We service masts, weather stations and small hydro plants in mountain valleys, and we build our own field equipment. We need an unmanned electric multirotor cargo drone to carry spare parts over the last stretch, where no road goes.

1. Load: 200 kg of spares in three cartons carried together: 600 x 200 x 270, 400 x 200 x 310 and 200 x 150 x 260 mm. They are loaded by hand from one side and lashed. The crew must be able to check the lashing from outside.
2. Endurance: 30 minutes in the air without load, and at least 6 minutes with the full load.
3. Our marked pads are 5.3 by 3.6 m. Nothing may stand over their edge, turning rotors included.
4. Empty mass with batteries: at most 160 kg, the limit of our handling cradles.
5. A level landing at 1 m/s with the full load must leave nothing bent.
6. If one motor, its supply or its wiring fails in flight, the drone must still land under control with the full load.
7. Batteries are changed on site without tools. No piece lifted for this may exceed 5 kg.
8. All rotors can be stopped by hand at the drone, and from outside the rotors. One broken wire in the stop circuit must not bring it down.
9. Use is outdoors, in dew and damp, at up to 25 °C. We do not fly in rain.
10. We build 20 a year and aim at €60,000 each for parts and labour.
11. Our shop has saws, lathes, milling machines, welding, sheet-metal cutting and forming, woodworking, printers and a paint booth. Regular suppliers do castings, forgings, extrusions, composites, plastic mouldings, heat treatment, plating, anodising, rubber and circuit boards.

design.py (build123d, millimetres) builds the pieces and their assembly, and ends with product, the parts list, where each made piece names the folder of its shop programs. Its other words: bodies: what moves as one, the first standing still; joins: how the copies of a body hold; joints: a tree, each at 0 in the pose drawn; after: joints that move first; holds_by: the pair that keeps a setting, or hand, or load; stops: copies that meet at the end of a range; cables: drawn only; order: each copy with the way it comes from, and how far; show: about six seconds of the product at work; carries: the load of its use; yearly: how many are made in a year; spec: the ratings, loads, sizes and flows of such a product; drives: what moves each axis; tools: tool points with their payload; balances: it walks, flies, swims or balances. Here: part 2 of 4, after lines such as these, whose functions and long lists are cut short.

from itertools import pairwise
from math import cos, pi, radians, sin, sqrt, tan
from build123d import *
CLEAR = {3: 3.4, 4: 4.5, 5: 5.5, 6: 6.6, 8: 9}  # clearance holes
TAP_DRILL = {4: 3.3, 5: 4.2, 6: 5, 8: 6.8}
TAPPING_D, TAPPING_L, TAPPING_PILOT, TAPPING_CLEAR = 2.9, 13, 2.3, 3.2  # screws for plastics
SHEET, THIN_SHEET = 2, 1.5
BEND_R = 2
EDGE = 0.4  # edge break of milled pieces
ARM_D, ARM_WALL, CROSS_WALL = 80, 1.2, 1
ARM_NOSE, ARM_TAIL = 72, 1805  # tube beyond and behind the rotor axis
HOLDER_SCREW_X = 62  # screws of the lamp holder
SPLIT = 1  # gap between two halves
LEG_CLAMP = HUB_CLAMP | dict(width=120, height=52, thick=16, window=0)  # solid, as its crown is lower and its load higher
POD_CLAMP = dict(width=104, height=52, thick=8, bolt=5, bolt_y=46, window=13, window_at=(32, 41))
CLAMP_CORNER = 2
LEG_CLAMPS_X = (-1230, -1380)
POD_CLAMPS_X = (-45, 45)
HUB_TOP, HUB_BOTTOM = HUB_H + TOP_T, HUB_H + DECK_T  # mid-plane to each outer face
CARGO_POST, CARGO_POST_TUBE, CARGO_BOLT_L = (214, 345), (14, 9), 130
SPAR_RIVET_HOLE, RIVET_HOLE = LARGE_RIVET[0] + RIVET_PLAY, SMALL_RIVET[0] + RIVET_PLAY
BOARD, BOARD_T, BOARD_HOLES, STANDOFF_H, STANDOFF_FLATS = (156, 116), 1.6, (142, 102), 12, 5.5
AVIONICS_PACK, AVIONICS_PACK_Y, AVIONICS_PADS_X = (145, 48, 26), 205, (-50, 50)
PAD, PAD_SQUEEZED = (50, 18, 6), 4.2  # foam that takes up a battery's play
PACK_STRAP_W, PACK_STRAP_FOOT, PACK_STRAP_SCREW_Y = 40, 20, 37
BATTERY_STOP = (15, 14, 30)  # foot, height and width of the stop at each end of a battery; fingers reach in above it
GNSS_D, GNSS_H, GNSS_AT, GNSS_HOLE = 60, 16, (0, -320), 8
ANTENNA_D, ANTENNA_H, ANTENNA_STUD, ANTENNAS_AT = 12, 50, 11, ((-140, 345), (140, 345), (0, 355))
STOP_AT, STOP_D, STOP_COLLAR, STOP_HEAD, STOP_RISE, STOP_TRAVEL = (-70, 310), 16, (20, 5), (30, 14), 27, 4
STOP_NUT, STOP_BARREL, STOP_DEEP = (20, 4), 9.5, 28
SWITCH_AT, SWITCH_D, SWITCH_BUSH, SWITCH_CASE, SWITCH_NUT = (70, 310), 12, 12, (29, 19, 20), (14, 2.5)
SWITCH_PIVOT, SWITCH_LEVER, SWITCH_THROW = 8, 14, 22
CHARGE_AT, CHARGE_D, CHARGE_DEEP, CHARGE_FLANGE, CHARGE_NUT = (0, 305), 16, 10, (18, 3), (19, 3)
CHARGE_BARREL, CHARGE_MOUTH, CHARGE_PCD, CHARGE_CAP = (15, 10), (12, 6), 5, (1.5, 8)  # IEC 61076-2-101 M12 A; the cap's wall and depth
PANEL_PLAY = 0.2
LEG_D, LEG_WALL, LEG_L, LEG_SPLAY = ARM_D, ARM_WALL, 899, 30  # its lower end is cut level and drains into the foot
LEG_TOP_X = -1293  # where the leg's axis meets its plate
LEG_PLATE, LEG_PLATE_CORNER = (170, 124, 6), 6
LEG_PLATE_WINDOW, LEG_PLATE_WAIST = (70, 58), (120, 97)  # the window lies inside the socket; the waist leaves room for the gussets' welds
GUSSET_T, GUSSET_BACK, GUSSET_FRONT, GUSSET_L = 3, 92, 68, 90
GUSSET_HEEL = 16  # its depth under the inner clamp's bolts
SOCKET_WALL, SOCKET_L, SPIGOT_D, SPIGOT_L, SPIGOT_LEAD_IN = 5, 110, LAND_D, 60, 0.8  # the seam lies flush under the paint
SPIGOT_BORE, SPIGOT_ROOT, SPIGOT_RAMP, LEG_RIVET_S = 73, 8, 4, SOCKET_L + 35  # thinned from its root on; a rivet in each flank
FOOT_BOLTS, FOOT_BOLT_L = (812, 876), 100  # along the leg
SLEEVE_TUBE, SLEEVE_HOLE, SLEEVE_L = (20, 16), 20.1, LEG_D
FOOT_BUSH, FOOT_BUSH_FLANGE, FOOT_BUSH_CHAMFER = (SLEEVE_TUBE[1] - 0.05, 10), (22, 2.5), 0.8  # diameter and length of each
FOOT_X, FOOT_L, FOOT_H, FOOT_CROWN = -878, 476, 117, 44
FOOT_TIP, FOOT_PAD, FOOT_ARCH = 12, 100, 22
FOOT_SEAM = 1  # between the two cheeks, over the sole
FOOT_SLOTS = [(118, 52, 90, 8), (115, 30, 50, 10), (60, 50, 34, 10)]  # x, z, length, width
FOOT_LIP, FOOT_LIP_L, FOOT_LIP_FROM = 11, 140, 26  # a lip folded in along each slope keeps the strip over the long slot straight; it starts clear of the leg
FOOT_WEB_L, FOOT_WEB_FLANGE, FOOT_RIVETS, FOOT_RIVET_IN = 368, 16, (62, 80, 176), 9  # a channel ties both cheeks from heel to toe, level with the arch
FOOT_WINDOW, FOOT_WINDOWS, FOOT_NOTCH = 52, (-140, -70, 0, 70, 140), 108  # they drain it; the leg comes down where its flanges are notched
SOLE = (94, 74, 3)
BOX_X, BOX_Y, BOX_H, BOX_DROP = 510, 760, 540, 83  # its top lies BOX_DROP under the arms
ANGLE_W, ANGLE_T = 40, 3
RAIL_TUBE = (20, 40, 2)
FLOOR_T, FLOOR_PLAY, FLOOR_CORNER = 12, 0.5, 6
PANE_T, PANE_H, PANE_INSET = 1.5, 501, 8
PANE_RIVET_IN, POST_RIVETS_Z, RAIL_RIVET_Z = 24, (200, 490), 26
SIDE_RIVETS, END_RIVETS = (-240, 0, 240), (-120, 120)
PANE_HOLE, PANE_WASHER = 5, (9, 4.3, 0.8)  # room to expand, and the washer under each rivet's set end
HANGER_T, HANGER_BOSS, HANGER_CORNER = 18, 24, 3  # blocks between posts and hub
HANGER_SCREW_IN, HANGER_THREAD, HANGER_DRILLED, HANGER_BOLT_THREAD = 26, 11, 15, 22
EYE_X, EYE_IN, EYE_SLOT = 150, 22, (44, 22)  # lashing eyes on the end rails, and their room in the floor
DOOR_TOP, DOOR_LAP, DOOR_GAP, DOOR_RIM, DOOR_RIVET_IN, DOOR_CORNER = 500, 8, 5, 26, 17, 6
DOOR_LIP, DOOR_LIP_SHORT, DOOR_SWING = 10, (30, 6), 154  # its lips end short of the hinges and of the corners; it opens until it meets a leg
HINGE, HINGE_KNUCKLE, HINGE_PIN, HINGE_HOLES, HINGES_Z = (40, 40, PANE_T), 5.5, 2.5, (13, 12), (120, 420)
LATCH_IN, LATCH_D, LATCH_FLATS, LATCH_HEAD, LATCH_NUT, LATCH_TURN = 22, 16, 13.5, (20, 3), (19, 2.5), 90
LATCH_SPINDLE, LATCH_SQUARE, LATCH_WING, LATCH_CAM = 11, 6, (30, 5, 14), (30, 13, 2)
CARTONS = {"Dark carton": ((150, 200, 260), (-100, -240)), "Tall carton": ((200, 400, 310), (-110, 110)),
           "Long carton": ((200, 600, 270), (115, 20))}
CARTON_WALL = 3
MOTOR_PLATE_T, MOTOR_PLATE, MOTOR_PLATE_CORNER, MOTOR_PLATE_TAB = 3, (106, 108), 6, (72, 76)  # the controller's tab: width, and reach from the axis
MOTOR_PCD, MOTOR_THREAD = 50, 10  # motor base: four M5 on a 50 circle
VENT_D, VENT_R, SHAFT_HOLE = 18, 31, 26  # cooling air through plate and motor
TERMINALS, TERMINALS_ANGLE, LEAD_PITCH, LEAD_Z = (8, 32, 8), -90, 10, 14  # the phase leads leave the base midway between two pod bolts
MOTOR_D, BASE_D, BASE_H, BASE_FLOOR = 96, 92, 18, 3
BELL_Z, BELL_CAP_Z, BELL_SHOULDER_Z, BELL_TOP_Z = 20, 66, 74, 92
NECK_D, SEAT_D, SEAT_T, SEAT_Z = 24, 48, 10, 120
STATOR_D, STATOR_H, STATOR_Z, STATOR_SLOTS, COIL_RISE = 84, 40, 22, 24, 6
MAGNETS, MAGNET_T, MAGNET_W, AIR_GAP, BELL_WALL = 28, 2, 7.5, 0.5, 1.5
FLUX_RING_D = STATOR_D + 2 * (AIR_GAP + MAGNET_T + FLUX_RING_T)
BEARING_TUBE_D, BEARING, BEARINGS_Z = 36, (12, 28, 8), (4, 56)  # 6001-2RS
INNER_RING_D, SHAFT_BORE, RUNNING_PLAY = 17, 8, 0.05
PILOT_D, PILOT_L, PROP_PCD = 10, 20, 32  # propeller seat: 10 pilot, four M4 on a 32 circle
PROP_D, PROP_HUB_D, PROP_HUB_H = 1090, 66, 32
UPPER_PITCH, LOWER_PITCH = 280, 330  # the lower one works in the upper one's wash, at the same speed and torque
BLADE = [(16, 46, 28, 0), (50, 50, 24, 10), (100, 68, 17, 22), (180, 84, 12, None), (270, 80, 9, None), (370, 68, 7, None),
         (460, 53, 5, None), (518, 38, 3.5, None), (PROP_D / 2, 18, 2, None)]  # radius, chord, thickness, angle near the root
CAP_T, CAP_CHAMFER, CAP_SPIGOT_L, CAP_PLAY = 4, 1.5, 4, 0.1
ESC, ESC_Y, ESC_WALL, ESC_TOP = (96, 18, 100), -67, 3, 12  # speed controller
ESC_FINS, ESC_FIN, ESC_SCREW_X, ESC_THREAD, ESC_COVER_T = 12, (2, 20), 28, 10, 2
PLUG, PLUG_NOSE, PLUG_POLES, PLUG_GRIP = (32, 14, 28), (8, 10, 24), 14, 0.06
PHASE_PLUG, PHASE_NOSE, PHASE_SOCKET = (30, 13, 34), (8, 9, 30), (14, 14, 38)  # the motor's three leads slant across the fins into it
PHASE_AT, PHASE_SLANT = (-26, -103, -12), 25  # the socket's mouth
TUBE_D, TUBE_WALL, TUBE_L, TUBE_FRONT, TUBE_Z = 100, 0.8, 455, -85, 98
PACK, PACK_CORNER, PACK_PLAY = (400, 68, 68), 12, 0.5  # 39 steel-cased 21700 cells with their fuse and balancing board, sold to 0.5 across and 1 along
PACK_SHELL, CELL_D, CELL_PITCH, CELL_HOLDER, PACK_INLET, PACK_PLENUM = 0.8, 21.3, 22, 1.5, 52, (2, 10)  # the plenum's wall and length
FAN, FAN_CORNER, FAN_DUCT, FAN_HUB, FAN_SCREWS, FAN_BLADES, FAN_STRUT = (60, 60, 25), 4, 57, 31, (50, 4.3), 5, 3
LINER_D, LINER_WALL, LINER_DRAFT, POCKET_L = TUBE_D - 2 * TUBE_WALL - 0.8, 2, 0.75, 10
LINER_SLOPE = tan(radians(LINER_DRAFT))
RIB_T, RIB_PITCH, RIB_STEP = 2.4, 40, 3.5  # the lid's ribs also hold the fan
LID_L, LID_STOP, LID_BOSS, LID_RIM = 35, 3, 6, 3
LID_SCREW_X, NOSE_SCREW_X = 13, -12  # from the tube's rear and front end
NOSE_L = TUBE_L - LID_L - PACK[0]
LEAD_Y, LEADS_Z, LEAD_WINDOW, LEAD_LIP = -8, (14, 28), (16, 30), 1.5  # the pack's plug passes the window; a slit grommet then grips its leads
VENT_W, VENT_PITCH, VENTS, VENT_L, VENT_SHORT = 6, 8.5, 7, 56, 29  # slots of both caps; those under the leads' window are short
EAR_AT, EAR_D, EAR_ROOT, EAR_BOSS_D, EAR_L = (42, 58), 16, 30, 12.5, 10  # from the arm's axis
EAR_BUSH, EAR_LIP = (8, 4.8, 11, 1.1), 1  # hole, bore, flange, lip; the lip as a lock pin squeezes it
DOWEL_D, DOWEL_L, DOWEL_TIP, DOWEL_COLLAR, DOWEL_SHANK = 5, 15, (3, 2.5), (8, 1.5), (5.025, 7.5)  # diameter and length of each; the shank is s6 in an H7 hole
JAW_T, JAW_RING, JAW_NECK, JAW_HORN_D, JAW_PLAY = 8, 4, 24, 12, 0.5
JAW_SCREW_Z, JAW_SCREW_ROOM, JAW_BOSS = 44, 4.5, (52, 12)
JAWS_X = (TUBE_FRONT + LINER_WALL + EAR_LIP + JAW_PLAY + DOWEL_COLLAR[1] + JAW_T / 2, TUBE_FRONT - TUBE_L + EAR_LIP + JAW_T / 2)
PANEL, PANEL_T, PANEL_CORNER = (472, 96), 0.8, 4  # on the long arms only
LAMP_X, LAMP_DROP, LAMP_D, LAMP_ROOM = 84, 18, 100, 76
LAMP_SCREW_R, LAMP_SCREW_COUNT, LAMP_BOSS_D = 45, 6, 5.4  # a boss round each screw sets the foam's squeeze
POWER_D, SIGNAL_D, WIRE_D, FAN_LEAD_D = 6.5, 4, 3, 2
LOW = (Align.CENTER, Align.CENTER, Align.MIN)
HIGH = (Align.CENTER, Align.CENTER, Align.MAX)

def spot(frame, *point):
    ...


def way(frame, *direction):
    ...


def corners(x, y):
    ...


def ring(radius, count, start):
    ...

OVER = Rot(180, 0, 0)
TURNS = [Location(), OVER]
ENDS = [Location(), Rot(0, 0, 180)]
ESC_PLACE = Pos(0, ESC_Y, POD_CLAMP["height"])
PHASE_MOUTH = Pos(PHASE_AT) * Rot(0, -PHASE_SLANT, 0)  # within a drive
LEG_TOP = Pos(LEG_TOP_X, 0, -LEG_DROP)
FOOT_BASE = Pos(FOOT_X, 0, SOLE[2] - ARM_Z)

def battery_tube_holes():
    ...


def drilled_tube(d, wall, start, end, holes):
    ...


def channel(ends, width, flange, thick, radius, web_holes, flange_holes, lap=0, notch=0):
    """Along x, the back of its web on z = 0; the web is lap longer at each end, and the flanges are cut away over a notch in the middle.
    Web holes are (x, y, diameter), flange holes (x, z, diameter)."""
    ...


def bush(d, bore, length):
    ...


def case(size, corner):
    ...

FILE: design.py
PACK_STRAP_ROOM = (AVIONICS_PACK[0] / 2 + PACK_PLAY, AVIONICS_PACK[1] / 2 + PACK_PLAY, AVIONICS_PACK[2] + PAD_SQUEEZED)


def make_pack_strap():
    """Hook-and-loop webbing that draws an avionics battery down on its two pads; its ends stay screwed down and it closes on top."""
    (_, y, z), t = PACK_STRAP_ROOM, THIN_SHEET
    with BuildPart() as strap:
        with BuildSketch(Plane.YZ) as section:
            Polygon((0, z), (y, z), (y, 0), (y + PACK_STRAP_FOOT, 0), (y + PACK_STRAP_FOOT, t), (y + t, t), (y + t, z + t), (0, z + t), align=None)
            for corner, radius in (((y, z), BEND_R), ((y + t, t), BEND_R), ((y, 0), BEND_R + t), ((y + t, z + t), BEND_R + t)):
                fillet(section.vertices().sort_by_distance((*corner, 0))[0], radius)
            mirror(about=Plane.YZ)
        extrude(amount=PACK_STRAP_W / 2, both=True)
        with Locations((0, 0, z + t)):
            Box(PACK_STRAP_W, 2 * (y - BEND_R), t, align=LOW)  # the lap that closes it
        with Locations((0, PACK_STRAP_SCREW_Y), (0, -PACK_STRAP_SCREW_Y)):
            Hole(CLEAR[4] / 2)
    return strap.part


def make_battery_stop():
    """A folded angle; its upright stands on x = 0, beside the battery's end, and its foot points away."""
    (foot, height, width), t = BATTERY_STOP, THIN_SHEET
    with BuildPart() as stop:
        with BuildSketch(Plane.XZ) as section:
            Polygon((0, 0), (foot, 0), (foot, t), (t, t), (t, height), (0, height), align=None)
            fillet(section.vertices().sort_by_distance((0, 0, 0))[0], BEND_R + t)
            fillet(section.vertices().sort_by_distance((t, t, 0))[0], BEND_R)
        extrude(amount=width / 2, both=True)
    return stop.part


def make_gnss_receiver():
    with BuildPart() as puck:
        Cylinder(GNSS_D / 2, GNSS_H, align=LOW)
        fillet(puck.edges().group_by(Axis.Z)[-1], GNSS_H / 2)
    return puck.part


def make_antenna():
    with BuildPart() as antenna:
        Cone(ANTENNA_D / 2, ANTENNA_D / 3, ANTENNA_H, align=LOW)
        fillet(antenna.edges().group_by(Axis.Z)[-1], ANTENNA_D / 4)
        Cylinder(6 / 2, ANTENNA_STUD, align=HIGH)
    return antenna.part


def make_stop_button_body():
    with BuildPart() as body:
        Cylinder(STOP_COLLAR[0] / 2, STOP_COLLAR[1], align=LOW)
        Cylinder(STOP_D / 2, STOP_BARREL, align=HIGH)
        with Locations((0, 0, -STOP_BARREL)):
            Box(0.7 * STOP_D, 0.7 * STOP_D, STOP_DEEP - STOP_BARREL, align=HIGH)  # contacts
        Cylinder(0.4 * STOP_D + 0.1, STOP_COLLAR[1], align=LOW, mode=Mode.SUBTRACT)
    return body.part


def make_stop_button_head():
    with BuildPart() as head:
        with Locations((0, 0, STOP_RISE)):
            Cylinder(STOP_HEAD[0] / 2, STOP_HEAD[1], align=HIGH)
            fillet(head.edges().group_by(Axis.Z)[-1], STOP_HEAD[1] / 2)
            Cylinder(0.4 * STOP_D, STOP_RISE - STOP_TRAVEL, align=HIGH)
    return head.part


def panel_nut(d, flats, height):
    with BuildPart() as nut:
        with BuildSketch():
            RegularPolygon(flats / 2, 6, major_radius=False)
            Circle(d / 2, mode=Mode.SUBTRACT)
        extrude(amount=height)
    return nut.part


def make_charge_socket():
    top = CHARGE_FLANGE[1] + CHARGE_BARREL[1]
    with BuildPart() as socket:
        with BuildSketch():
            RegularPolygon(CHARGE_FLANGE[0] / 2, 6, major_radius=False)
        extrude(amount=CHARGE_FLANGE[1])
        Cylinder(CHARGE_D / 2, CHARGE_DEEP, align=HIGH)
        Cylinder(CHARGE_BARREL[0] / 2, top, align=LOW)
        with BuildSketch(Plane.XY.offset(top)):
            Circle(CHARGE_MOUTH[0] / 2)
            Circle(CHARGE_MOUTH[0] / 3, mode=Mode.SUBTRACT)
            with PolarLocations(CHARGE_PCD / 2, 4, 45):
                Circle(0.6)  # contacts
        extrude(amount=-CHARGE_MOUTH[1], mode=Mode.SUBTRACT)
    return socket.part


def make_charge_cap():
    wall, deep = CHARGE_CAP
    with BuildPart() as cap:
        with Locations((0, 0, wall)):
            Cylinder(CHARGE_BARREL[0] / 2 + wall, deep + wall, align=HIGH)
        fillet(cap.edges().group_by(Axis.Z)[-1], wall / 2)
        Cylinder((CHARGE_BARREL[0] - PANEL_PLAY) / 2, deep, align=HIGH, mode=Mode.SUBTRACT)
    return cap.part


def make_master_switch_body():
    with BuildPart() as body:
        Box(*SWITCH_CASE, align=HIGH)
        Cylinder(SWITCH_D / 2, SWITCH_BUSH, align=LOW)
        with Locations((0, 0, SWITCH_PIVOT - 0.4 * SWITCH_D)):
            Cylinder(0.36 * SWITCH_D + RUNNING_PLAY, SWITCH_BUSH, align=LOW, mode=Mode.SUBTRACT)
    return body.part


def make_master_switch_lever():
    with BuildPart() as lever:
        Sphere(0.36 * SWITCH_D)
        Cone(SWITCH_D / 6, SWITCH_D / 5, SWITCH_LEVER, align=LOW)
        fillet(lever.edges().group_by(Axis.Z)[-1], SWITCH_D / 7)
    return lever.part


# Legs

LEG_PLATE_X = sum(LEG_CLAMPS_X) / 2


def make_leg_socket():
    """Hangs along -z from the middle of its mitred top."""
    bore, end, root = LEG_D / 2 - SOCKET_WALL, -SOCKET_L - SPIGOT_L, -SOCKET_L - SPIGOT_ROOT
    with BuildPart() as socket:
        with BuildSketch(Plane.XZ):
            Polygon((bore, LEG_D), (bore, root), (SPIGOT_BORE / 2, root - SPIGOT_RAMP), (SPIGOT_BORE / 2, end), (SPIGOT_D / 2 - SPIGOT_LEAD_IN, end),
                    (SPIGOT_D / 2, end + SPIGOT_LEAD_IN), (SPIGOT_D / 2, -SOCKET_L), (LEG_D / 2, -SOCKET_L), (LEG_D / 2, LEG_D), align=None)
        revolve(axis=Axis.Z)
        split(bisect_by=Plane(Rot(0, LEG_SPLAY, 0)), keep=Keep.BOTTOM)
        with Locations(Pos(0, 0, -LEG_RIVET_S) * Rot(90, 0, 0)):
            Hole(RIVET_HOLE / 2)
    return socket.part


def make_leg_tube():
    """From the socket's shoulder down, in the socket's frame."""
    with BuildPart() as tube:
        with BuildSketch(Plane.XY.offset(-SOCKET_L)):
            Circle(LEG_D / 2)
            Circle(LEG_D / 2 - LEG_WALL, mode=Mode.SUBTRACT)
        extrude(amount=-LEG_L)
        split(bisect_by=Plane(Pos(0, 0, -LEG_L) * Rot(0, LEG_SPLAY, 0)), keep=Keep.TOP)
        for places, d in ((FOOT_BOLTS, SLEEVE_HOLE), ([LEG_RIVET_S], RIVET_HOLE)):
            with Locations(*[Pos(0, 0, -s) * Rot(90, 0, 0) for s in places]):
                Hole(d / 2)
    return tube.part


def make_leg_plate():
    with BuildPart() as plate:
        with BuildSketch():
            RectangleRounded(*LEG_PLATE[:2], LEG_PLATE_CORNER)
            with GridLocations(0, LEG_PLATE_WAIST[1] + LEG_PLATE[1], 1, 2):
                RectangleRounded(LEG_PLATE_WAIST[0], LEG_PLATE[1], 2 * LEG_PLATE_CORNER, mode=Mode.SUBTRACT)
            with Locations((LEG_TOP_X - LEG_PLATE_X, 0)):
                SlotOverall(*LEG_PLATE_WINDOW, mode=Mode.SUBTRACT)
        extrude(amount=LEG_PLATE[2])
        with GridLocations(LEG_CLAMPS_X[0] - LEG_CLAMPS_X[1], 2 * LEG_CLAMP["bolt_y"], 2, 2):
            Hole(CLEAR[6] / 2)
    return plate.part


def make_leg_gusset():
    """Its top edge lies under the leg plate and its tip on the side of the leg."""
    tip_x, tip_y = GUSSET_L * sin(radians(LEG_SPLAY)), -GUSSET_L * cos(radians(LEG_SPLAY))
    with BuildPart() as gusset:
        with BuildSketch():
            Polygon((-GUSSET_BACK, 0), (-GUSSET_BACK, -GUSSET_HEEL), (tip_x - 3 * GUSSET_T, tip_y), (tip_x + 3 * GUSSET_T, tip_y),
                    (GUSSET_FRONT, -2 * GUSSET_T), (GUSSET_FRONT, 0), align=None)
        extrude(amount=GUSSET_T)
    return gusset.part


def make_foot_sleeve():
    return bush(*SLEEVE_TUBE, SLEEVE_L)


def flanged_plug(flange, spigot, edge, holes, hole_d):
    """A flange on z = 0 with a spigot under it, each given as diameter and length."""
    with BuildPart() as plug:
        Cylinder(flange[0] / 2, flange[1], align=LOW)
        chamfer(plug.edges().group_by(Axis.Z)[-1], edge)
        Cylinder(spigot[0] / 2, spigot[1], align=HIGH)
        chamfer(plug.edges().group_by(Axis.Z)[0], 0.5)
        with Locations(*holes):
            Hole(hole_d / 2)
    return plug.part


FOOT_BUSH_SIZES = dict(flange=FOOT_BUSH_FLANGE, spigot=FOOT_BUSH, edge=FOOT_BUSH_CHAMFER, holes=[(0, 0)], hole_d=CLEAR[6])
FOOT_HOLES = [spot(FOOT_BASE.inverse() * LEG_TOP * Rot(0, -LEG_SPLAY, 0), 0, 0, -s) for s in FOOT_BOLTS]


def make_foot_bush():
    return flanged_plug(**FOOT_BUSH_SIZES)


FOOT_SLOPE = Vector((FOOT_L - FOOT_CROWN) / 2, FOOT_H - FOOT_TIP).get_angle(Vector(1, 0))
FOOT_LIP_PLACE = Pos(FOOT_CROWN / 2, FOOT_H) * Rot(0, 0, -FOOT_SLOPE) * Pos(FOOT_LIP_FROM, 0)  # on the cheek's side, with x down the slope


def foot_side():
    """One cheek of a foot, from the floor up."""
    half, heel, rise = FOOT_L / 2, FOOT_L / 2 - FOOT_PAD, BEND_R + 2 * SHEET
    with BuildSketch() as side:
        Polygon((0, FOOT_ARCH), (heel, rise), (heel, 0), (half, 0), (half, FOOT_TIP), (FOOT_CROWN / 2, FOOT_H), (0, FOOT_H), align=None)
        for x, z, length, width in FOOT_SLOTS:
            with Locations((x, z)):
                SlotOverall(length, width, rotation=-FOOT_SLOPE, mode=Mode.SUBTRACT)
        with Locations(*[(x, FOOT_ARCH + FOOT_RIVET_IN) for x in FOOT_RIVETS]):
            Circle(RIVET_HOLE / 2, mode=Mode.SUBTRACT)
        mirror(about=Plane.YZ)
    return side.sketch


def foot_cheek(hand):
    """Half of a foot, with its toe, its heel and two lips folded in; hand 1 stands on +y."""
    corner, outside, slope = BEND_R + SHEET, SLEEVE_L / 2 + SHEET, Plane.XZ.location * FOOT_LIP_PLACE
    with BuildPart() as cheek:
        with BuildSketch(Plane.YZ):
            RectangleRounded(SLEEVE_L + 2 * SHEET, 2 * FOOT_H, BEND_R + SHEET, align=(Align.CENTER, Align.MIN))
            with Locations((0, SHEET)):
                RectangleRounded(SLEEVE_L, 2 * FOOT_H, BEND_R, align=(Align.CENTER, Align.MIN), mode=Mode.SUBTRACT)
        extrude(amount=FOOT_L, both=True)
        extrude(Plane.XZ * foot_side(), amount=SLEEVE_L, both=True, mode=Mode.INTERSECT)
        with BuildSketch(Plane(slope * Plane.YZ.location)) as lip:
            Polygon((-corner, SLEEVE_L / 2), (BEND_R, SLEEVE_L / 2), (BEND_R, outside - FOOT_LIP), (corner, outside - FOOT_LIP), (corner, outside), (-corner, outside), align=None)
            fillet(lip.vertices().sort_by_distance((corner, outside, 0))[0], corner)
            fillet(lip.vertices().sort_by_distance((BEND_R, SLEEVE_L / 2, 0))[0], BEND_R)
            mirror(about=Plane.XZ)
        extrude(amount=FOOT_LIP_L, dir=way(slope, 1, 0, 0))
        mirror(about=Plane.YZ)
        split(bisect_by=Plane((0, hand * FOOT_SEAM / 2, 0), z_dir=(0, hand, 0)))
        with Locations(*[Pos(hole) * Rot(90, 0, 0) for hole in FOOT_HOLES]):
            Cylinder(SLEEVE_TUBE[1] / 2, 2 * SLEEVE_L, mode=Mode.SUBTRACT)
    return cheek.part


def make_foot_cheek_left():
    return foot_cheek(1)


def make_foot_cheek_right():
    return foot_cheek(-1)


FOOT_WEB = dict(ends=(-FOOT_WEB_L / 2, FOOT_WEB_L / 2), width=SLEEVE_L, flange=FOOT_WEB_FLANGE, thick=THIN_SHEET, radius=BEND_R, notch=FOOT_NOTCH,
                web_holes=[(x, 0, FOOT_WINDOW) for x in FOOT_WINDOWS], flange_holes=[(s * x, FOOT_RIVET_IN, RIVET_HOLE) for x in FOOT_RIVETS for s in (1, -1)])


def make_foot_web():
    return channel(**FOOT_WEB)


def make_sole():
    return case(SOLE, 5)


# Cargo box

def angle_section():
    with BuildSketch() as section:
        Rectangle(ANGLE_W, ANGLE_T, align=Align.MIN)
        Rectangle(ANGLE_T, ANGLE_W, align=Align.MIN)
    return section.sketch


def rail_holes(rivets, eyes=()):
    """As (place on the outer face, diameter); a place's z points outward."""
    return [(Pos(x, 0, RAIL_RIVET_Z) * Rot(90, 0, 0), RIVET_HOLE) for x in rivets] + [(Pos(x, EYE_IN, 0) * OVER, CLEAR[6]) for x in eyes]


END_RAIL_HOLES, SIDE_RAIL_HOLES = rail_holes(END_RIVETS, (-EYE_X, EYE_X)), rail_holes(SIDE_RIVETS)


def box_rail(length, holes):
    """Along x, mitred at both ends, with its heel on the axis and its shelf toward +y."""
    with BuildPart() as rail:
        extrude(Plane.YZ * angle_section(), amount=length / 2, both=True)
        for s in (1, -1):
            split(bisect_by=Plane((s * length / 2, 0, 0), z_dir=(s, 1, 0)), keep=Keep.BOTTOM)
        for place, d in holes:
            with Locations(place):
                Hole(d / 2)
    return rail.part


def make_box_side_rail():
    return box_rail(BOX_Y, SIDE_RAIL_HOLES)


def make_box_end_rail():
    return box_rail(BOX_X, END_RAIL_HOLES)


def make_door_sill():
    return box_rail(BOX_Y, [])


def make_rail_tube():
    """Along x in a rail's frame, under its shelf and flush with its outer face."""
    width, height, wall = RAIL_TUBE
    with BuildPart() as tube:
        with BuildSketch(Plane.YZ):
            with Locations((width / 2, -height / 2)):
                Rectangle(width, height)
                Rectangle(width - 2 * wall, height - 2 * wall, mode=Mode.SUBTRACT)
        extrude(amount=BOX_Y / 2, both=True)
    return tube.part


def post_holes(along_x, along_y):
    """The rivets in each flange are given as (distance from the heel, height); both flanges also take a hanger's screw."""
    rows = [[(*at, RIVET_HOLE) for at in rivets] + [(HANGER_SCREW_IN, BOX_H - HANGER_T / 2, CLEAR[6])] for rivets in (along_x, along_y)]
    return [(Pos(x, 0, z) * Rot(90, 0, 0), d) for x, z, d in rows[0]] + [(Pos(0, y, z) * Rot(0, -90, 0), d) for y, z, d in rows[1]]


POST_RIVETS = [(PANE_RIVET_IN, z) for z in POST_RIVETS_Z]
HINGE_RIVETS_Z = [z + s * HINGE_HOLES[1] for z in HINGES_Z for s in (1, -1)]
BOX_POST_HOLES, LATCH_POST_HOLES = post_holes(POST_RIVETS, POST_RIVETS), post_holes(POST_RIVETS, [])
HINGE_POST_HOLES = post_holes([(ANGLE_W - HINGE_HOLES[0], z) for z in HINGE_RIVETS_Z], POST_RIVETS)


def box_post(holes):
    with BuildPart() as post:
        extrude(Plane.XY.offset(ANGLE_W) * angle_section(), amount=BOX_H - ANGLE_W)
        for place, d in holes:
            with Locations(place):
                Hole(d / 2)
    return post.part


def make_box_post():
    return box_post(BOX_POST_HOLES)


def make_latch_post():
    return box_post(LATCH_POST_HOLES)


def make_hinge_post():
    return box_post(HINGE_POST_HOLES)


def pane_rivets(length, rail_rivets):
    return [(s * (length / 2 - PANE_RIVET_IN), z) for s in (1, -1) for z in POST_RIVETS_Z] + [(x, RAIL_RIVET_Z) for x in rail_rivets]


def pane(length, rail_rivets):
    """It stands on the floor board and holds it down."""
    with BuildPart() as sheet:
        with BuildSketch():
            with Locations((0, ANGLE_T + FLOOR_T)):
                RectangleRounded(length - 2 * PANE_INSET, PANE_H, PANE_T, align=(Align.CENTER, Align.MIN))
        extrude(amount=PANE_T)
        with Locations(*pane_rivets(length, rail_rivets)):
            Hole(PANE_HOLE / 2)
    return sheet.part


def make_side_pane():
    return pane(BOX_Y, SIDE_RIVETS)


def make_end_pane():
    return pane(BOX_X, END_RIVETS)


EYES_AT = corners(EYE_X, BOX_Y / 2 - EYE_IN)


def make_box_floor():
    with BuildPart() as floor:
        with BuildSketch():
            RectangleRounded(BOX_X - 2 * (ANGLE_T + FLOOR_PLAY), BOX_Y - 2 * (ANGLE_T + FLOOR_PLAY), FLOOR_CORNER)
            with Locations(*EYES_AT):
                SlotOverall(*EYE_SLOT, mode=Mode.SUBTRACT)
        extrude(amount=FLOOR_T)
    return floor.part


# The door is drawn in its wall's frame: the pane laps the sill and the latch post, and the frame lies on the pane and on the hinges
DOORWAY = BOX_Y / 2 - ANGLE_W  # from the middle to each post
DOOR_LOW, DOOR_HIGH = Vector(DOOR_GAP - DOORWAY, ANGLE_W - DOOR_LAP), Vector(DOORWAY + DOOR_LAP, DOOR_TOP)
DOOR_MIDDLE, DOOR_SIZE = (DOOR_LOW + DOOR_HIGH) / 2, tuple(DOOR_HIGH - DOOR_LOW)[:2]
DOOR_RIVETS = [(DOOR_MIDDLE.X + i * (DOOR_SIZE[0] / 2 - DOOR_RIVET_IN), DOOR_MIDDLE.Y + j * (DOOR_SIZE[1] / 2 - DOOR_RIVET_IN)) for i in (-1, 0, 1) for j in (-1, 1)]
LEAF_RIVETS = [(HINGE_HOLES[0] - DOORWAY, z) for z in HINGE_RIVETS_Z]
LATCH_AT, LATCH_GRIP = (DOORWAY - LATCH_IN, DOOR_MIDDLE.Y), THIN_SHEET + PANE_T + ANGLE_T
# Each lip as (middle of its outer edge, turned so that y points outward; length)
DOOR_LIPS = [(Pos(DOOR_MIDDLE.X + (DOOR_LIP_SHORT[0] - DOOR_LIP_SHORT[1]) / 2, edge.Y) * end, DOOR_SIZE[0] - sum(DOOR_LIP_SHORT))
             for edge, end in zip((DOOR_HIGH, DOOR_LOW), ENDS)] + [(Pos(DOOR_HIGH.X, DOOR_MIDDLE.Y) * Rot(0, 0, -90), DOOR_SIZE[1] - 2 * DOOR_LIP_SHORT[1])]


def door_frame_face():
    """What stays flat between the lips."""
    corner = BEND_R + THIN_SHEET
    with BuildSketch() as face:
        with Locations(DOOR_MIDDLE - Vector(corner / 2, 0)):
            Rectangle(DOOR_SIZE[0] - corner, DOOR_SIZE[1] - 2 * corner)
        with Locations(DOOR_MIDDLE):
            RectangleRounded(*[side - 2 * DOOR_RIM for side in DOOR_SIZE], DOOR_CORNER, mode=Mode.SUBTRACT)
        with Locations(LATCH_AT):
            Circle(LATCH_D)
            with BuildSketch(mode=Mode.PRIVATE) as keyed:
                Circle((LATCH_D + PANEL_PLAY) / 2)
                Rectangle(2 * LATCH_D, LATCH_FLATS + PANEL_PLAY, mode=Mode.INTERSECT)
            add(keyed.sketch, mode=Mode.SUBTRACT)
        with Locations(*DOOR_RIVETS, *LEAF_RIVETS):
            Circle(RIVET_HOLE / 2, mode=Mode.SUBTRACT)
    return face.sketch


def make_door_frame():
    corner = BEND_R + THIN_SHEET
    with BuildPart() as frame:
        extrude(door_frame_face(), amount=THIN_SHEET)
        for edge, length in DOOR_LIPS:
            with BuildSketch(Plane(edge * Plane.YZ.location)) as lip:
                Polygon((-2 * corner, 0), (0, 0), (0, DOOR_LIP), (-THIN_SHEET, DOOR_LIP), (-THIN_SHEET, THIN_SHEET), (-2 * corner, THIN_SHEET), align=None)
                fillet(lip.vertices().sort_by_distance((0, 0, 0))[0], corner)
                fillet(lip.vertices().sort_by_distance((-THIN_SHEET, THIN_SHEET, 0))[0], BEND_R)
            extrude(amount=length / 2, both=True)
    return frame.part


def make_door_pane():
    with BuildPart() as sheet:
        with BuildSketch():
            with Locations(DOOR_MIDDLE):
                RectangleRounded(*DOOR_SIZE, DOOR_CORNER)
            with Locations(*[(-DOORWAY, z) for z in HINGES_Z]):
                RectangleRounded(HINGE[0] + 2 * PANE_T, HINGE[1] + 2 * PANE_T, PANE_T, mode=Mode.SUBTRACT)
        extrude(amount=PANE_T)
        for places, d in ((DOOR_RIVETS, PANE_HOLE), ([LATCH_AT], LATCH_D + PANEL_PLAY)):
            with Locations(*places):
                Hole(d / 2)
    return sheet.part

def hinge_leaf(side):
    """Open flat, with the pin along y; the leaf on -x has the pin and the two outer knuckles."""
    width, length, thick = HINGE
    r, knuckle = HINGE_KNUCKLE / 2, length / 3
    with BuildPart() as leaf:
        with Locations((side * (width / 2 + r + PANEL_PLAY) / 2, 0, 0)):
            Box(width / 2 - r - PANEL_PLAY, length, thick, align=LOW)
        for y in (0,) if side > 0 else (knuckle, -knuckle):
            with Locations((side * r, y, 0)):
                Box(2 * r, knuckle - RUNNING_PLAY * (1 + side), thick, align=LOW)
            with Locations(Pos(0, y, r) * Rot(90, 0, 0)):
                Cylinder(r, knuckle - RUNNING_PLAY * (1 + side))
        with Locations(Pos(0, 0, r) * Rot(90, 0, 0)):
            Cylinder(HINGE_PIN / 2 + RUNNING_PLAY * (side > 0), length, mode=Mode.SUBTRACT if side > 0 else Mode.ADD)
        with Locations(*[(side * HINGE_HOLES[0], s * HINGE_HOLES[1]) for s in (1, -1)]):
            Hole(RIVET_HOLE / 2)
    return leaf.part


def make_latch_body():
    with BuildPart() as body:
        Cylinder(LATCH_D / 2, LATCH_GRIP - RUNNING_PLAY, align=HIGH)
        Box(LATCH_D, LATCH_FLATS, 2 * LATCH_GRIP, mode=Mode.INTERSECT)
        Cylinder(LATCH_HEAD[0] / 2, LATCH_HEAD[1], align=LOW)
        chamfer(body.edges().group_by(Axis.Z)[-1], LATCH_HEAD[1] / 3)
        Hole(LATCH_SPINDLE / 2 + RUNNING_PLAY)
    return body.part


def make_latch_wing():
    with BuildPart() as wing:
        with Locations((0, 0, LATCH_HEAD[1] + RUNNING_PLAY)):
            Box(*LATCH_WING, align=LOW)
            fillet(wing.edges().filter_by(Axis.Y).group_by(Axis.Z)[-1], LATCH_WING[2] / 2)
            Cylinder(LATCH_D / 2, LATCH_HEAD[1], align=LOW)
            Cylinder(LATCH_SPINDLE / 2, LATCH_HEAD[1] + RUNNING_PLAY + LATCH_GRIP, align=HIGH)
        with Locations((0, 0, -LATCH_GRIP)):
            Box(LATCH_SQUARE, LATCH_SQUARE, LATCH_CAM[2] - RUNNING_PLAY, align=HIGH)
            Cylinder(4 / 2, 2 * LATCH_GRIP, mode=Mode.SUBTRACT)
    return wing.part


def make_latch_cam():
    reach, width, thick = LATCH_CAM
    with BuildPart() as cam:
        with BuildSketch():
            with Locations(((reach - width / 2) / 2, 0)):
                RectangleRounded(reach + width / 2, width, width / 4)
            Rectangle(LATCH_SQUARE + RUNNING_PLAY, LATCH_SQUARE + RUNNING_PLAY, mode=Mode.SUBTRACT)
        extrude(amount=-thick)
    return cam.part


HANGER_RISE = BOX_DROP - HUB_BOTTOM
HANGER_BOLT = (BOX_X / 2 - CARGO_POST[0], BOX_Y / 2 - CARGO_POST[1])  # from the box's corner


def hanger_bolt(hand):
    return HANGER_BOLT[::hand]


def hanger_outline(hand):
    x, y = (size + HANGER_BOSS / 2 + 1 for size in hanger_bolt(hand))
    with BuildSketch() as outline:
        Polygon((ANGLE_T, ANGLE_T), (x, ANGLE_T), (x, y), (ANGLE_T, y), align=None)
        fillet(outline.vertices().sort_by_distance((x, y, 0))[0], HANGER_BOSS / 2 + 1)
        fillet(outline.vertices().filter_by(lambda v: min(v.X, v.Y) < ANGLE_T + 1), HANGER_CORNER)
    return outline.sketch


def cargo_hanger(hand):
    """Hangs on a bolt through the hub and fills the top of a box post, whose heel is the z axis."""
    with BuildPart() as hanger:
        extrude(hanger_outline(hand), amount=-HANGER_T)
        with Locations(hanger_bolt(hand)):
            Cylinder(HANGER_BOSS / 2, HANGER_RISE, align=LOW)
        with Locations((*hanger_bolt(hand), HANGER_RISE)):
            Hole(8 / 2, HANGER_BOLT_THREAD)
            Hole(TAP_DRILL[8] / 2)
        with Locations(Pos(HANGER_SCREW_IN, ANGLE_T, -HANGER_T / 2) * Rot(90, 0, 0), Pos(ANGLE_T, HANGER_SCREW_IN, -HANGER_T / 2) * Rot(0, -90, 0)):
            Hole(6 / 2, HANGER_THREAD)
            Hole(TAP_DRILL[6] / 2, HANGER_DRILLED)
    return hanger.part


def make_cargo_hanger_right():
    return cargo_hanger(1)


def make_cargo_hanger_left():
    return cargo_hanger(-1)


def carton(name):
    with BuildPart() as box:
        Box(*CARTONS[name][0], align=LOW)
        with Locations((0, 0, CARTON_WALL)):
            Box(*[size - 2 * CARTON_WALL for size in CARTONS[name][0]], align=LOW, mode=Mode.SUBTRACT)
    return box.part


# Drives

MOTOR_SCREWS = ring(MOTOR_PCD / 2, 4, 45)
PROP_SCREWS = ring(PROP_PCD / 2, 4, 45)


def make_motor_plate():
    with BuildPart() as plate:
        with BuildSketch() as outline:
            Rectangle(*MOTOR_PLATE)
            Rectangle(*MOTOR_PLATE_TAB, align=(Align.CENTER, Align.MAX))
            fillet(outline.vertices(), MOTOR_PLATE_CORNER)
            Circle(SHAFT_HOLE / 2, mode=Mode.SUBTRACT)
            with PolarLocations(VENT_R, 4):
                Circle(VENT_D / 2, mode=Mode.SUBTRACT)
        extrude(amount=MOTOR_PLATE_T)
        with Locations(*MOTOR_SCREWS, *corners(POD_CLAMPS_X[1], POD_CLAMP["bolt_y"])):
            Hole(CLEAR[5] / 2)
        with Locations((ESC_SCREW_X, ESC_Y), (-ESC_SCREW_X, ESC_Y)):
            Hole(CLEAR[4] / 2)
    return plate.part


def make_motor_base():
    bore, outer, width = BEARING
    with BuildPart() as base:
        Cylinder(BASE_D / 2, BASE_H, align=LOW)
        with Locations((0, 0, BASE_FLOOR)):
            Cylinder(BASE_D / 2 - BELL_WALL, BASE_H, align=LOW, mode=Mode.SUBTRACT)
        Cylinder(BEARING_TUBE_D / 2, BEARINGS_Z[1] + width, align=LOW)
        with Locations(*MOTOR_SCREWS):
            Cylinder(5, MOTOR_THREAD + 2, align=LOW)
            Cylinder(5 / 2, MOTOR_THREAD, align=LOW, mode=Mode.SUBTRACT)
        with PolarLocations(VENT_R, 4):
            Cylinder(VENT_D / 2, BASE_FLOOR, align=LOW, mode=Mode.SUBTRACT)
        with Locations(Rot(0, 0, TERMINALS_ANGLE) * Pos((MOTOR_D - TERMINALS[0]) / 2 + AIR_GAP, 0, LEAD_Z)):
            Box(*TERMINALS)
        Hole(outer / 2 - 2)
        Cylinder(outer / 2, BEARINGS_Z[0] + width, align=LOW, mode=Mode.SUBTRACT)
        with Locations((0, 0, BEARINGS_Z[1])):
            Cylinder(outer / 2, width, align=LOW, mode=Mode.SUBTRACT)
    return base.part


def make_motor_stator():
    r = STATOR_D / 2
    with BuildPart() as stator:
        with Locations((0, 0, STATOR_Z + STATOR_H / 2)):
            Cylinder(r, STATOR_H)  # laminations
            Cylinder(r - 2, STATOR_H + 2 * COIL_RISE)  # coils
            Cylinder(BEARING_TUBE_D / 2, 2 * STATOR_H, mode=Mode.SUBTRACT)
            with PolarLocations(r - 5, STATOR_SLOTS):
                Box(18, 1.5, 2 * STATOR_H, mode=Mode.SUBTRACT)
    return stator.part


def make_motor_bearing():
    bore, outer, width = BEARING
    with BuildPart() as bearing:
        Cylinder(outer / 2, width, align=LOW)
        with BuildSketch(Plane.XY, Plane.XY.offset(width)):
            Circle(outer / 2 - 2)
            Circle(INNER_RING_D / 2, mode=Mode.SUBTRACT)
        extrude(amount=0.5, both=True, mode=Mode.SUBTRACT)  # the seals lie below the rings
        Hole(bore / 2)
    return bearing.part


def make_motor_shaft():
    with BuildPart() as shaft:
        with Locations((0, 0, 1)):
            Cylinder(INNER_RING_D / 2, BEARINGS_Z[0] - 1 - RUNNING_PLAY, align=LOW)  # collar that takes the thrust
            Cylinder((BEARING[0] - RUNNING_PLAY) / 2, SEAT_Z - 1, align=LOW)
        with Locations((0, 0, SEAT_Z)):
            Cylinder((PILOT_D - RUNNING_PLAY) / 2, PILOT_L, align=LOW)
        chamfer(shaft.edges().group_by(Axis.Z)[-1], 0.8)
        Cylinder(SHAFT_BORE / 2, SEAT_Z - SEAT_T, align=LOW, mode=Mode.SUBTRACT)
    return shaft.part


def make_motor_magnets():
    inner = STATOR_D / 2 + AIR_GAP
    with BuildPart() as magnets:
        with BuildSketch(Plane.XY.offset(STATOR_Z)):
            Circle(FLUX_RING_D / 2)  # steel flux ring
            Circle(inner + MAGNET_T, mode=Mode.SUBTRACT)
            with PolarLocations(inner, MAGNETS):
                Rectangle(MAGNET_T + 0.5, MAGNET_W, align=(Align.MIN, Align.CENTER))
        extrude(amount=STATOR_H)
    return magnets.part


def make_motor_bell():
    r, bore, hub_z = MOTOR_D / 2, (BEARING[0] - RUNNING_PLAY) / 2, BEARINGS_Z[1] + BEARING[2] + RUNNING_PLAY
    with BuildPart() as bell:
        with BuildSketch(Plane.XZ):
            Polygon((bore, hub_z), (INNER_RING_D / 2, hub_z), (NECK_D / 2, BELL_TOP_Z - 6), (r - 6, BELL_SHOULDER_Z - 1), (r - BELL_WALL, BELL_CAP_Z),
                    (r - BELL_WALL, BELL_Z), (r, BELL_Z), (r, BELL_CAP_Z - 6), (r - 0.5, BELL_CAP_Z - 5), (r, BELL_CAP_Z - 4), (r, BELL_SHOULDER_Z),
                    (NECK_D / 2 + 8, BELL_TOP_Z - 2), (NECK_D / 2, BELL_TOP_Z), (NECK_D / 2, SEAT_Z - SEAT_T), (SEAT_D / 2 - 3, SEAT_Z - SEAT_T),
                    (SEAT_D / 2, SEAT_Z - 4), (SEAT_D / 2, SEAT_Z), (bore, SEAT_Z), align=None)
        revolve(axis=Axis.Z)
        with Locations((0, 0, STATOR_Z + STATOR_H)):
            Cylinder(FLUX_RING_D / 2, STATOR_Z + STATOR_H - BELL_Z, align=HIGH, mode=Mode.SUBTRACT)  # seat of the flux ring
        with Locations((0, 0, BELL_CAP_Z)):
            with PolarLocations(VENT_R + 2, 8):
                Cylinder(7, BELL_TOP_Z - BELL_CAP_Z, align=LOW, mode=Mode.SUBTRACT)  # cooling air
        with Locations(*[(x, y, SEAT_Z) for x, y in PROP_SCREWS]):
            Hole(4 / 2, SEAT_T)
    return bell.part


def blade_section(radius, chord, thick, angle, hand, pitch):
    """A cambered section that rounds off toward the hub; hand 1 leads toward +y."""
    angle = Vector(2 * pi * radius, pitch).get_angle(Vector(1, 0)) if angle is None else angle
    under = min(0.5, 0.9 * thick / chord)
    nose, tail = (hand * 0.45 * chord, 0), (-hand * 0.55 * chord, 0)
    rows = [(0.38, 0.6), (0.15, 1), (-0.2, 0.75)]
    with BuildSketch(Plane.YZ.offset(radius).rotated((hand * angle, 0, 0))) as section:
        with BuildLine():
            for share in (1 - under, -under):
                Spline(nose, *[(hand * u * chord, v * share * thick) for u, v in rows], tail)
        make_face()
    return section.sketch.face()


def propeller(hand, pitch):
    with BuildPart() as blade:
        loft([blade_section(*row, hand, pitch) for row in BLADE])
    with BuildPart() as prop:
        Cylinder(PROP_HUB_D / 2, PROP_HUB_H)
        with PolarLocations(0, 2):
            add(blade.part)
        Hole(PILOT_D / 2)
        with Locations(*PROP_SCREWS):
            Hole(CLEAR[4] / 2)
    return prop.part


def make_propeller_right():
    return propeller(1, UPPER_PITCH)


def make_propeller_left():
    return propeller(-1, UPPER_PITCH)


def make_lower_propeller_right():
    return propeller(1, LOWER_PITCH)


def make_lower_propeller_left():
    return propeller(-1, LOWER_PITCH)


CAP_SIZES = dict(flange=(SEAT_D, CAP_T), spigot=(PILOT_D - CAP_PLAY, CAP_SPIGOT_L), edge=CAP_CHAMFER, holes=PROP_SCREWS, hole_d=CLEAR[4])


def make_propeller_cap():
    return flanged_plug(**CAP_SIZES)


def make_controller_case():
    """Hangs from its top face; the fins point to -y, into the propeller's wash."""
    length, depth, height = ESC
    with BuildPart() as sink:
        Box(*ESC, align=HIGH)
        with Locations((0, -(depth + ESC_FIN[1]) / 2, 0)):
            with GridLocations((length - ESC_FIN[0]) / (ESC_FINS - 1), 0, ESC_FINS, 1):
                Box(*ESC_FIN, height, align=HIGH)
        with Locations(ESC_PLACE.inverse() * PHASE_MOUTH):  # motor socket, on a foot between the fins
            Box(*PHASE_SOCKET, align=(Align.MAX, Align.CENTER, Align.CENTER))
            Box(PHASE_SOCKET[0], ESC_Y - depth / 2 - PHASE_AT[1], PHASE_SOCKET[2], align=(Align.MAX, Align.MIN, Align.CENTER))
            Box(2 * PHASE_NOSE[0], *PHASE_NOSE[1:], mode=Mode.SUBTRACT)
        with Locations((0, ESC_WALL, -ESC_TOP)):
            Box(length - 2 * (PLUG_NOSE[0] + 2), depth, height - ESC_TOP - ESC_WALL, align=HIGH, mode=Mode.SUBTRACT)
        with Locations((-length / 2, 0, -POD_CLAMP["height"])):
            Box(2 * PLUG_NOSE[0], *PLUG_NOSE[1:], mode=Mode.SUBTRACT)  # battery socket
        with Locations((ESC_SCREW_X, 0), (-ESC_SCREW_X, 0)):
            Hole(4 / 2, ESC_THREAD)
    return sink.part


def make_controller_board():
    """Twelve power transistors lie on the case's floor, the capacitors and the processor on the other side."""
    floor, middle = ESC_WALL - ESC[1] / 2, (ESC_WALL - ESC_TOP - ESC[2]) / 2
    with BuildPart() as board:
        with Locations(Pos(0, floor, middle) * Rot(-90, 0, 0)):
            with GridLocations(22, 16, 3, 4):
                Box(10, 11, 2.3, align=LOW)
            with Locations((0, 0, 2.3)):
                Box(72, 80, BOARD_T, align=LOW)
            with Locations((0, 0, 2.3 + BOARD_T)):
                with Locations((-22, 0)), GridLocations(0, 14, 1, 5):
                    Cylinder(5, 10, align=LOW)
                with Locations((10, 15), (10, -20)):
                    Box(12, 12, 1.5, align=LOW)
    return board.part


def make_controller_cover():
    with BuildPart() as cover:
        with Locations((0, (ESC[1] + ESC_COVER_T) / 2, 0)):
            Box(ESC[0], ESC_COVER_T, ESC[2], align=HIGH)
    return cover.part


def power_plug(body, nose):
    """Its nose points along +x."""
    with BuildPart() as plug:
        Box(*body, align=(Align.MAX, Align.CENTER, Align.CENTER))
        fillet(plug.edges().filter_by(Axis.X), body[1] / 3)
        Box(nose[0], nose[1] + PLUG_GRIP, nose[2], align=(Align.MIN, Align.CENTER, Align.CENTER))
    return plug.part


def make_battery_plug():
    return power_plug(PLUG, PLUG_NOSE)


def make_motor_plug():
    return power_plug(PHASE_PLUG, PHASE_NOSE)


# Battery tubes: a tube's frame has its origin in the middle of its front end

EARS = [Vector(s * EAR_AT[0], EAR_AT[1] - TUBE_Z) for s in (1, -1)]  # as y, z
EAR_HOLES = [Pos(0, ear.X, ear.Y) * Rot(0, 90, 0) for ear in EARS]


def make_battery_tube():
    return drilled_tube(TUBE_D, TUBE_WALL, -TUBE_L, 0, battery_tube_holes())


def make_battery_pack():
    inside, (wall, plenum) = PACK[1] - 2 * PACK_SHELL, PACK_PLENUM
    with BuildPart() as pack:
        with BuildSketch(Plane.YZ):
            RectangleRounded(*PACK[1:], PACK_CORNER)
        extrude(amount=PACK[0] / 2, both=True)
        with BuildSketch(Plane.YZ.offset(PACK[0] / 2)):  # air ways between the cells
            Rectangle(inside, 2 * CELL_PITCH)
            Rectangle(2 * CELL_PITCH, inside)
            with GridLocations(CELL_PITCH, CELL_PITCH, 3, 3):
                Circle(CELL_D / 2, mode=Mode.SUBTRACT)
                Rectangle(inside, CELL_HOLDER, mode=Mode.SUBTRACT)
                Rectangle(CELL_HOLDER, inside, mode=Mode.SUBTRACT)
        extrude(amount=wall - PACK[0], mode=Mode.SUBTRACT)
        with BuildSketch(Plane.YZ.offset(wall - PACK[0] / 2)):
            RectangleRounded(inside, inside, PACK_CORNER - PACK_SHELL)
        extrude(amount=plenum, mode=Mode.SUBTRACT)
        with Locations(Plane.YZ.offset(-PACK[0] / 2)):
            Cylinder(PACK_INLET / 2, wall, align=LOW, mode=Mode.SUBTRACT)
    return pack.part


def make_battery_fan():
    """It blows toward +z, where its struts are; its rotor is drawn fixed."""
    with BuildPart() as fan:
        add(case(FAN, FAN_CORNER))
        Hole(FAN_DUCT / 2)
        with GridLocations(FAN_SCREWS[0], FAN_SCREWS[0], 2, 2):
            Hole(FAN_SCREWS[1] / 2)
        with Locations((0, 0, FAN[2])):
            Cylinder(FAN_HUB / 2, FAN[2] - FAN_STRUT, align=HIGH)
            with PolarLocations(0, 2, 45, 180):
                Box(FAN[0], FAN_STRUT, FAN_STRUT, align=HIGH)
        with PolarLocations(FAN_DUCT / 3, FAN_BLADES), Locations(Pos(0, 0, FAN[2] / 2) * Rot(45, 0, 0)):
            Box(FAN_DUCT / 4, FAN_DUCT / 3, 1)
    return fan.part


def make_lid_pad():
    """Seals the fan to the pack's inlet, and presses the two apart into their seats."""
    with BuildPart() as pad:
        add(case((*FAN[:2], PAD[2]), FAN_CORNER))
        Hole(PACK_INLET / 2)
    return pad.part


def liner(stop, r=LINER_D / 2, pocket=POCKET_L):
    """A ring along z with six stepped ribs, which guide the end of a pack and stop it at z = stop."""
    length = stop + pocket
    with BuildPart() as socket:
        for inset, height in ((stop * LINER_SLOPE - PACK_PLAY, length), (RIB_STEP, stop)):
            with BuildSketch():
                with GridLocations(RIB_PITCH, 0, 2, 1):
                    Rectangle(RIB_T, TUBE_D)
                Rectangle(TUBE_D, RIB_T)
                Rectangle(PACK[1] - 2 * inset, PACK[2] - 2 * inset, mode=Mode.SUBTRACT)
            extrude(amount=height, taper=LINER_DRAFT)
        with BuildPart():
            Cylinder(TUBE_D / 2, length, align=LOW)
            Cone(r - LINER_WALL, r - LINER_WALL + length * LINER_SLOPE, length, align=LOW, mode=Mode.SUBTRACT)
        Cone(r, r - length * LINER_SLOPE, length, align=LOW, mode=Mode.INTERSECT)
    return socket.part


def cap_screws(x):
    return [Pos(x, 0, 0) * turn * Rot(90, 0, 0) * Pos(0, 0, TUBE_D / 2) for turn in TURNS]


NOSE_SCREWS, LID_SCREWS = cap_screws(NOSE_SCREW_X), cap_screws(LID_SCREW_X)
LID_FLOOR = LID_L - PAD_SQUEEZED - FAN[2]
VENTS_Y = [VENT_PITCH * (k - (VENTS - 1) / 2) for k in range(VENTS)]


def cap_rim():
    """A disc that covers the tube's end, with a web out to each ear."""
    with BuildSketch() as rim:
        Circle(TUBE_D / 2)
        for ear in EARS:
            root, across = ear.normalized() * (TUBE_D - EAR_D) / 2, ear.normalized().cross(Vector(0, 0, 1))
            Polygon(root + across * EAR_ROOT / 2, ear + across * EAR_D / 2, ear - across * EAR_D / 2, root - across * EAR_ROOT / 2, align=None)
        with Locations(*EARS):
            Circle(EAR_D / 2)
    return rim.sketch


def ear_bosses(length):
    """They stand on x = 0 and point backward."""
    with BuildPart() as bosses:
        with Locations(*[Pos(0, ear.X, ear.Y) * Rot(0, -90, 0) for ear in EARS]):
            Cone(EAR_BOSS_D / 2, EAR_BOSS_D / 2 - length * LINER_SLOPE, length, align=LOW)
    return bosses.part


def ear_holes(length):
    """Their draft narrows them from the end of each boss, so that they squeeze their bushes."""
    narrow = EAR_BUSH[0] / 2 - length * LINER_SLOPE
    with BuildPart() as holes:
        with Locations(*EAR_HOLES):
            Cone(EAR_BUSH[0] / 2, narrow, length, align=HIGH)
            Cylinder(narrow, LINER_WALL, align=LOW)
    return holes.part


def make_nose_cap(pilots=True):
    inward = Plane.YZ.rotated((0, 0, 180))
    with BuildPart() as nose:
        with Locations(inward):
            add(liner(NOSE_L))
        with BuildSketch(inward):  # bosses of its two screws
            Rectangle(LINER_D - LINER_WALL, LID_BOSS)
            Rectangle(TUBE_D - 2 * (TAPPING_L + 2), LID_BOSS, mode=Mode.SUBTRACT)
        extrude(amount=LID_BOSS - NOSE_SCREW_X, taper=LINER_DRAFT)
        with BuildSketch(Plane.YZ):
            add(cap_rim())
            with Locations((LEAD_Y, sum(LEADS_Z) / 2)):
                RectangleRounded(*LEAD_WINDOW, LEAD_WINDOW[0] / 4, mode=Mode.SUBTRACT)
            for y in VENTS_Y:
                length = VENT_SHORT if abs(y - LEAD_Y) < LEAD_WINDOW[0] / 2 + VENT_W else VENT_L
                with Locations((y, (length - VENT_L) / 2)):
                    SlotOverall(length, VENT_W, rotation=90, mode=Mode.SUBTRACT)
        extrude(amount=LINER_WALL)
        add(ear_bosses(EAR_L - LINER_WALL))
        add(ear_holes(EAR_L - LINER_WALL), mode=Mode.SUBTRACT)
        if pilots:
            with Locations(*NOSE_SCREWS):
                Hole(TAPPING_PILOT / 2, TAPPING_L + 1)
    return nose.part


def make_lead_grommet():
    """In the nose cap's window; its slit is left out."""
    with BuildPart() as rubber:
        for grown, start, thick in ((LEAD_LIP, -LEAD_LIP, LEAD_LIP), (0, 0, LINER_WALL), (LEAD_LIP, LINER_WALL, LEAD_LIP)):
            with BuildSketch(Plane.YZ.offset(start)):
                RectangleRounded(*[side + 2 * grown for side in LEAD_WINDOW], LEAD_WINDOW[0] / 4 + grown)
                SlotCenterToCenter(LEADS_Z[1] - LEADS_Z[0], POWER_D, rotation=90, mode=Mode.SUBTRACT)
            extrude(amount=thick)
    return rubber.part


def make_battery_lid(pilots=True):
    """A shallow cup in the tube's rear end, which is x = 0; its floor is the fan's grille."""
    floor, deep, r = Plane.YZ.offset(LID_FLOOR), LID_FLOOR - LINER_WALL, LINER_D / 2
    with BuildPart() as lid:
        extrude(Plane.YZ * cap_rim(), amount=-LID_RIM)
        add(ear_bosses(EAR_L))
        add(ear_holes(EAR_L), mode=Mode.SUBTRACT)
        with Locations(Plane.YZ):
            Cone(r, r - LID_FLOOR * LINER_SLOPE, LID_FLOOR, align=LOW)
        with Locations(Plane.YZ.offset(-LID_RIM)):
            Cone(r - LINER_WALL, r - LINER_WALL - (deep + LID_RIM) * LINER_SLOPE, deep + LID_RIM, align=LOW, mode=Mode.SUBTRACT)
        with BuildSketch(floor):
            for y in VENTS_Y:
                with Locations((y, 0)):
                    SlotOverall(round(sqrt(VENT_L ** 2 - 4 * y ** 2)), VENT_W, rotation=90)
        extrude(amount=-LINER_WALL, mode=Mode.SUBTRACT)
        with Locations(floor):
            add(liner(FAN[2] + LID_STOP, r - LID_FLOOR * LINER_SLOPE, POCKET_L + PAD_SQUEEZED - LID_STOP))
        with BuildSketch(floor):  # bosses of its two screws
            Rectangle(LINER_D - LINER_WALL, LID_BOSS)
            Rectangle(TUBE_D - 2 * (TAPPING_L + 2), LID_BOSS, mode=Mode.SUBTRACT)
        extrude(amount=LID_SCREW_X + LID_BOSS - LID_FLOOR, taper=LINER_DRAFT)
        if pilots:
            with Locations(*LID_SCREWS):
                Hole(TAPPING_PILOT / 2, TAPPING_L + 1)
    return lid.part


def battery_jaw_outline():
    """Half of a clamp round the arm; along its y a horn reaches out under each battery tube."""
    (x, y), r = EAR_AT, JAW_HORN_D / 2
    with BuildSketch() as outline:
        Polygon((0, 0), (JAW_NECK, 0), (JAW_NECK, JAW_SCREW_Z + JAW_SCREW_ROOM), (x, y - r), (x, y + r), (0, y + r), align=None)
        with Locations(EAR_AT):
            Circle(r)
        with Locations((0, TUBE_Z)):
            Circle(TUBE_D / 2 + JAW_PLAY, mode=Mode.SUBTRACT)
        mirror(about=Plane.XZ)
        Circle(ARM_D / 2 + JAW_RING)
        RectangleRounded(2 * JAW_BOSS[0], JAW_BOSS[1], CLAMP_CORNER)
        fillet(outline.vertices().filter_by(lambda v: abs(v.X - JAW_NECK) < 0.01), CLAMP_CORNER / 2)
        Circle(ARM_D / 2, mode=Mode.SUBTRACT)
        with Locations((SPLIT / 2, 0)):
            Rectangle(TUBE_D, 2 * TUBE_Z, align=(Align.MIN, Align.CENTER), mode=Mode.INTERSECT)
    return outline.sketch


HORNS = [(EAR_AT[0], s * EAR_AT[1]) for s in (1, -1)]


def make_battery_jaw():
    with BuildPart() as jaw:
        extrude(battery_jaw_outline(), amount=JAW_T / 2, both=True)
        with Locations(Pos(JAW_NECK, JAW_SCREW_Z, 0) * Rot(0, 90, 0)):
            Hole(CLEAR[4] / 2, JAW_NECK)
        with Locations(Pos(JAW_NECK, -JAW_SCREW_Z, 0) * Rot(0, 90, 0), Pos(JAW_BOSS[0], 0, 0) * Rot(0, 90, 0)):
            Hole(4 / 2, JAW_NECK)
        with Locations(*HORNS):
            Hole(DOWEL_D / 2)
    return jaw.part


def make_jaw_dowel():
    """Its collar seats on z = 0, with the shank above it."""
    (collar, thick), (tip, taper) = DOWEL_COLLAR, DOWEL_TIP
    with BuildPart() as dowel:
        Cylinder(DOWEL_SHANK[0] / 2, DOWEL_SHANK[1], align=LOW)
        chamfer(dowel.edges().group_by(Axis.Z)[-1], EDGE)
        Cylinder(collar / 2, thick, align=HIGH)
        Cylinder(DOWEL_D / 2, thick + DOWEL_L - taper, align=HIGH)
        with Locations((0, 0, -thick - DOWEL_L)):
            Cone(tip / 2, DOWEL_D / 2, taper, align=LOW)
    return dowel.part


def make_side_panel():
    with BuildPart() as panel:
        with BuildSketch():
            RectangleRounded(*PANEL, PANEL_CORNER)
        extrude(amount=PANEL_T)
        with GridLocations(JAWS_X[0] - JAWS_X[1], 0, 2, 1):
            Hole(CLEAR[4] / 2)
    return panel.part


# Lamps: a lamp's frame has z outward, y up and its origin in the middle of its board's face

LAMP_SCREWS = ring(LAMP_SCREW_R, LAMP_SCREW_COUNT, 0)
HOLDER_DEEP = LAMP_X - ARM_NOSE
HOLDER_SCREWS = [Pos(0, LAMP_DROP, HOLDER_SCREW_X - LAMP_X) * Rot(0, s * 90, 0) * Pos(0, 0, ARM_D / 2) for s in (1, -1)]
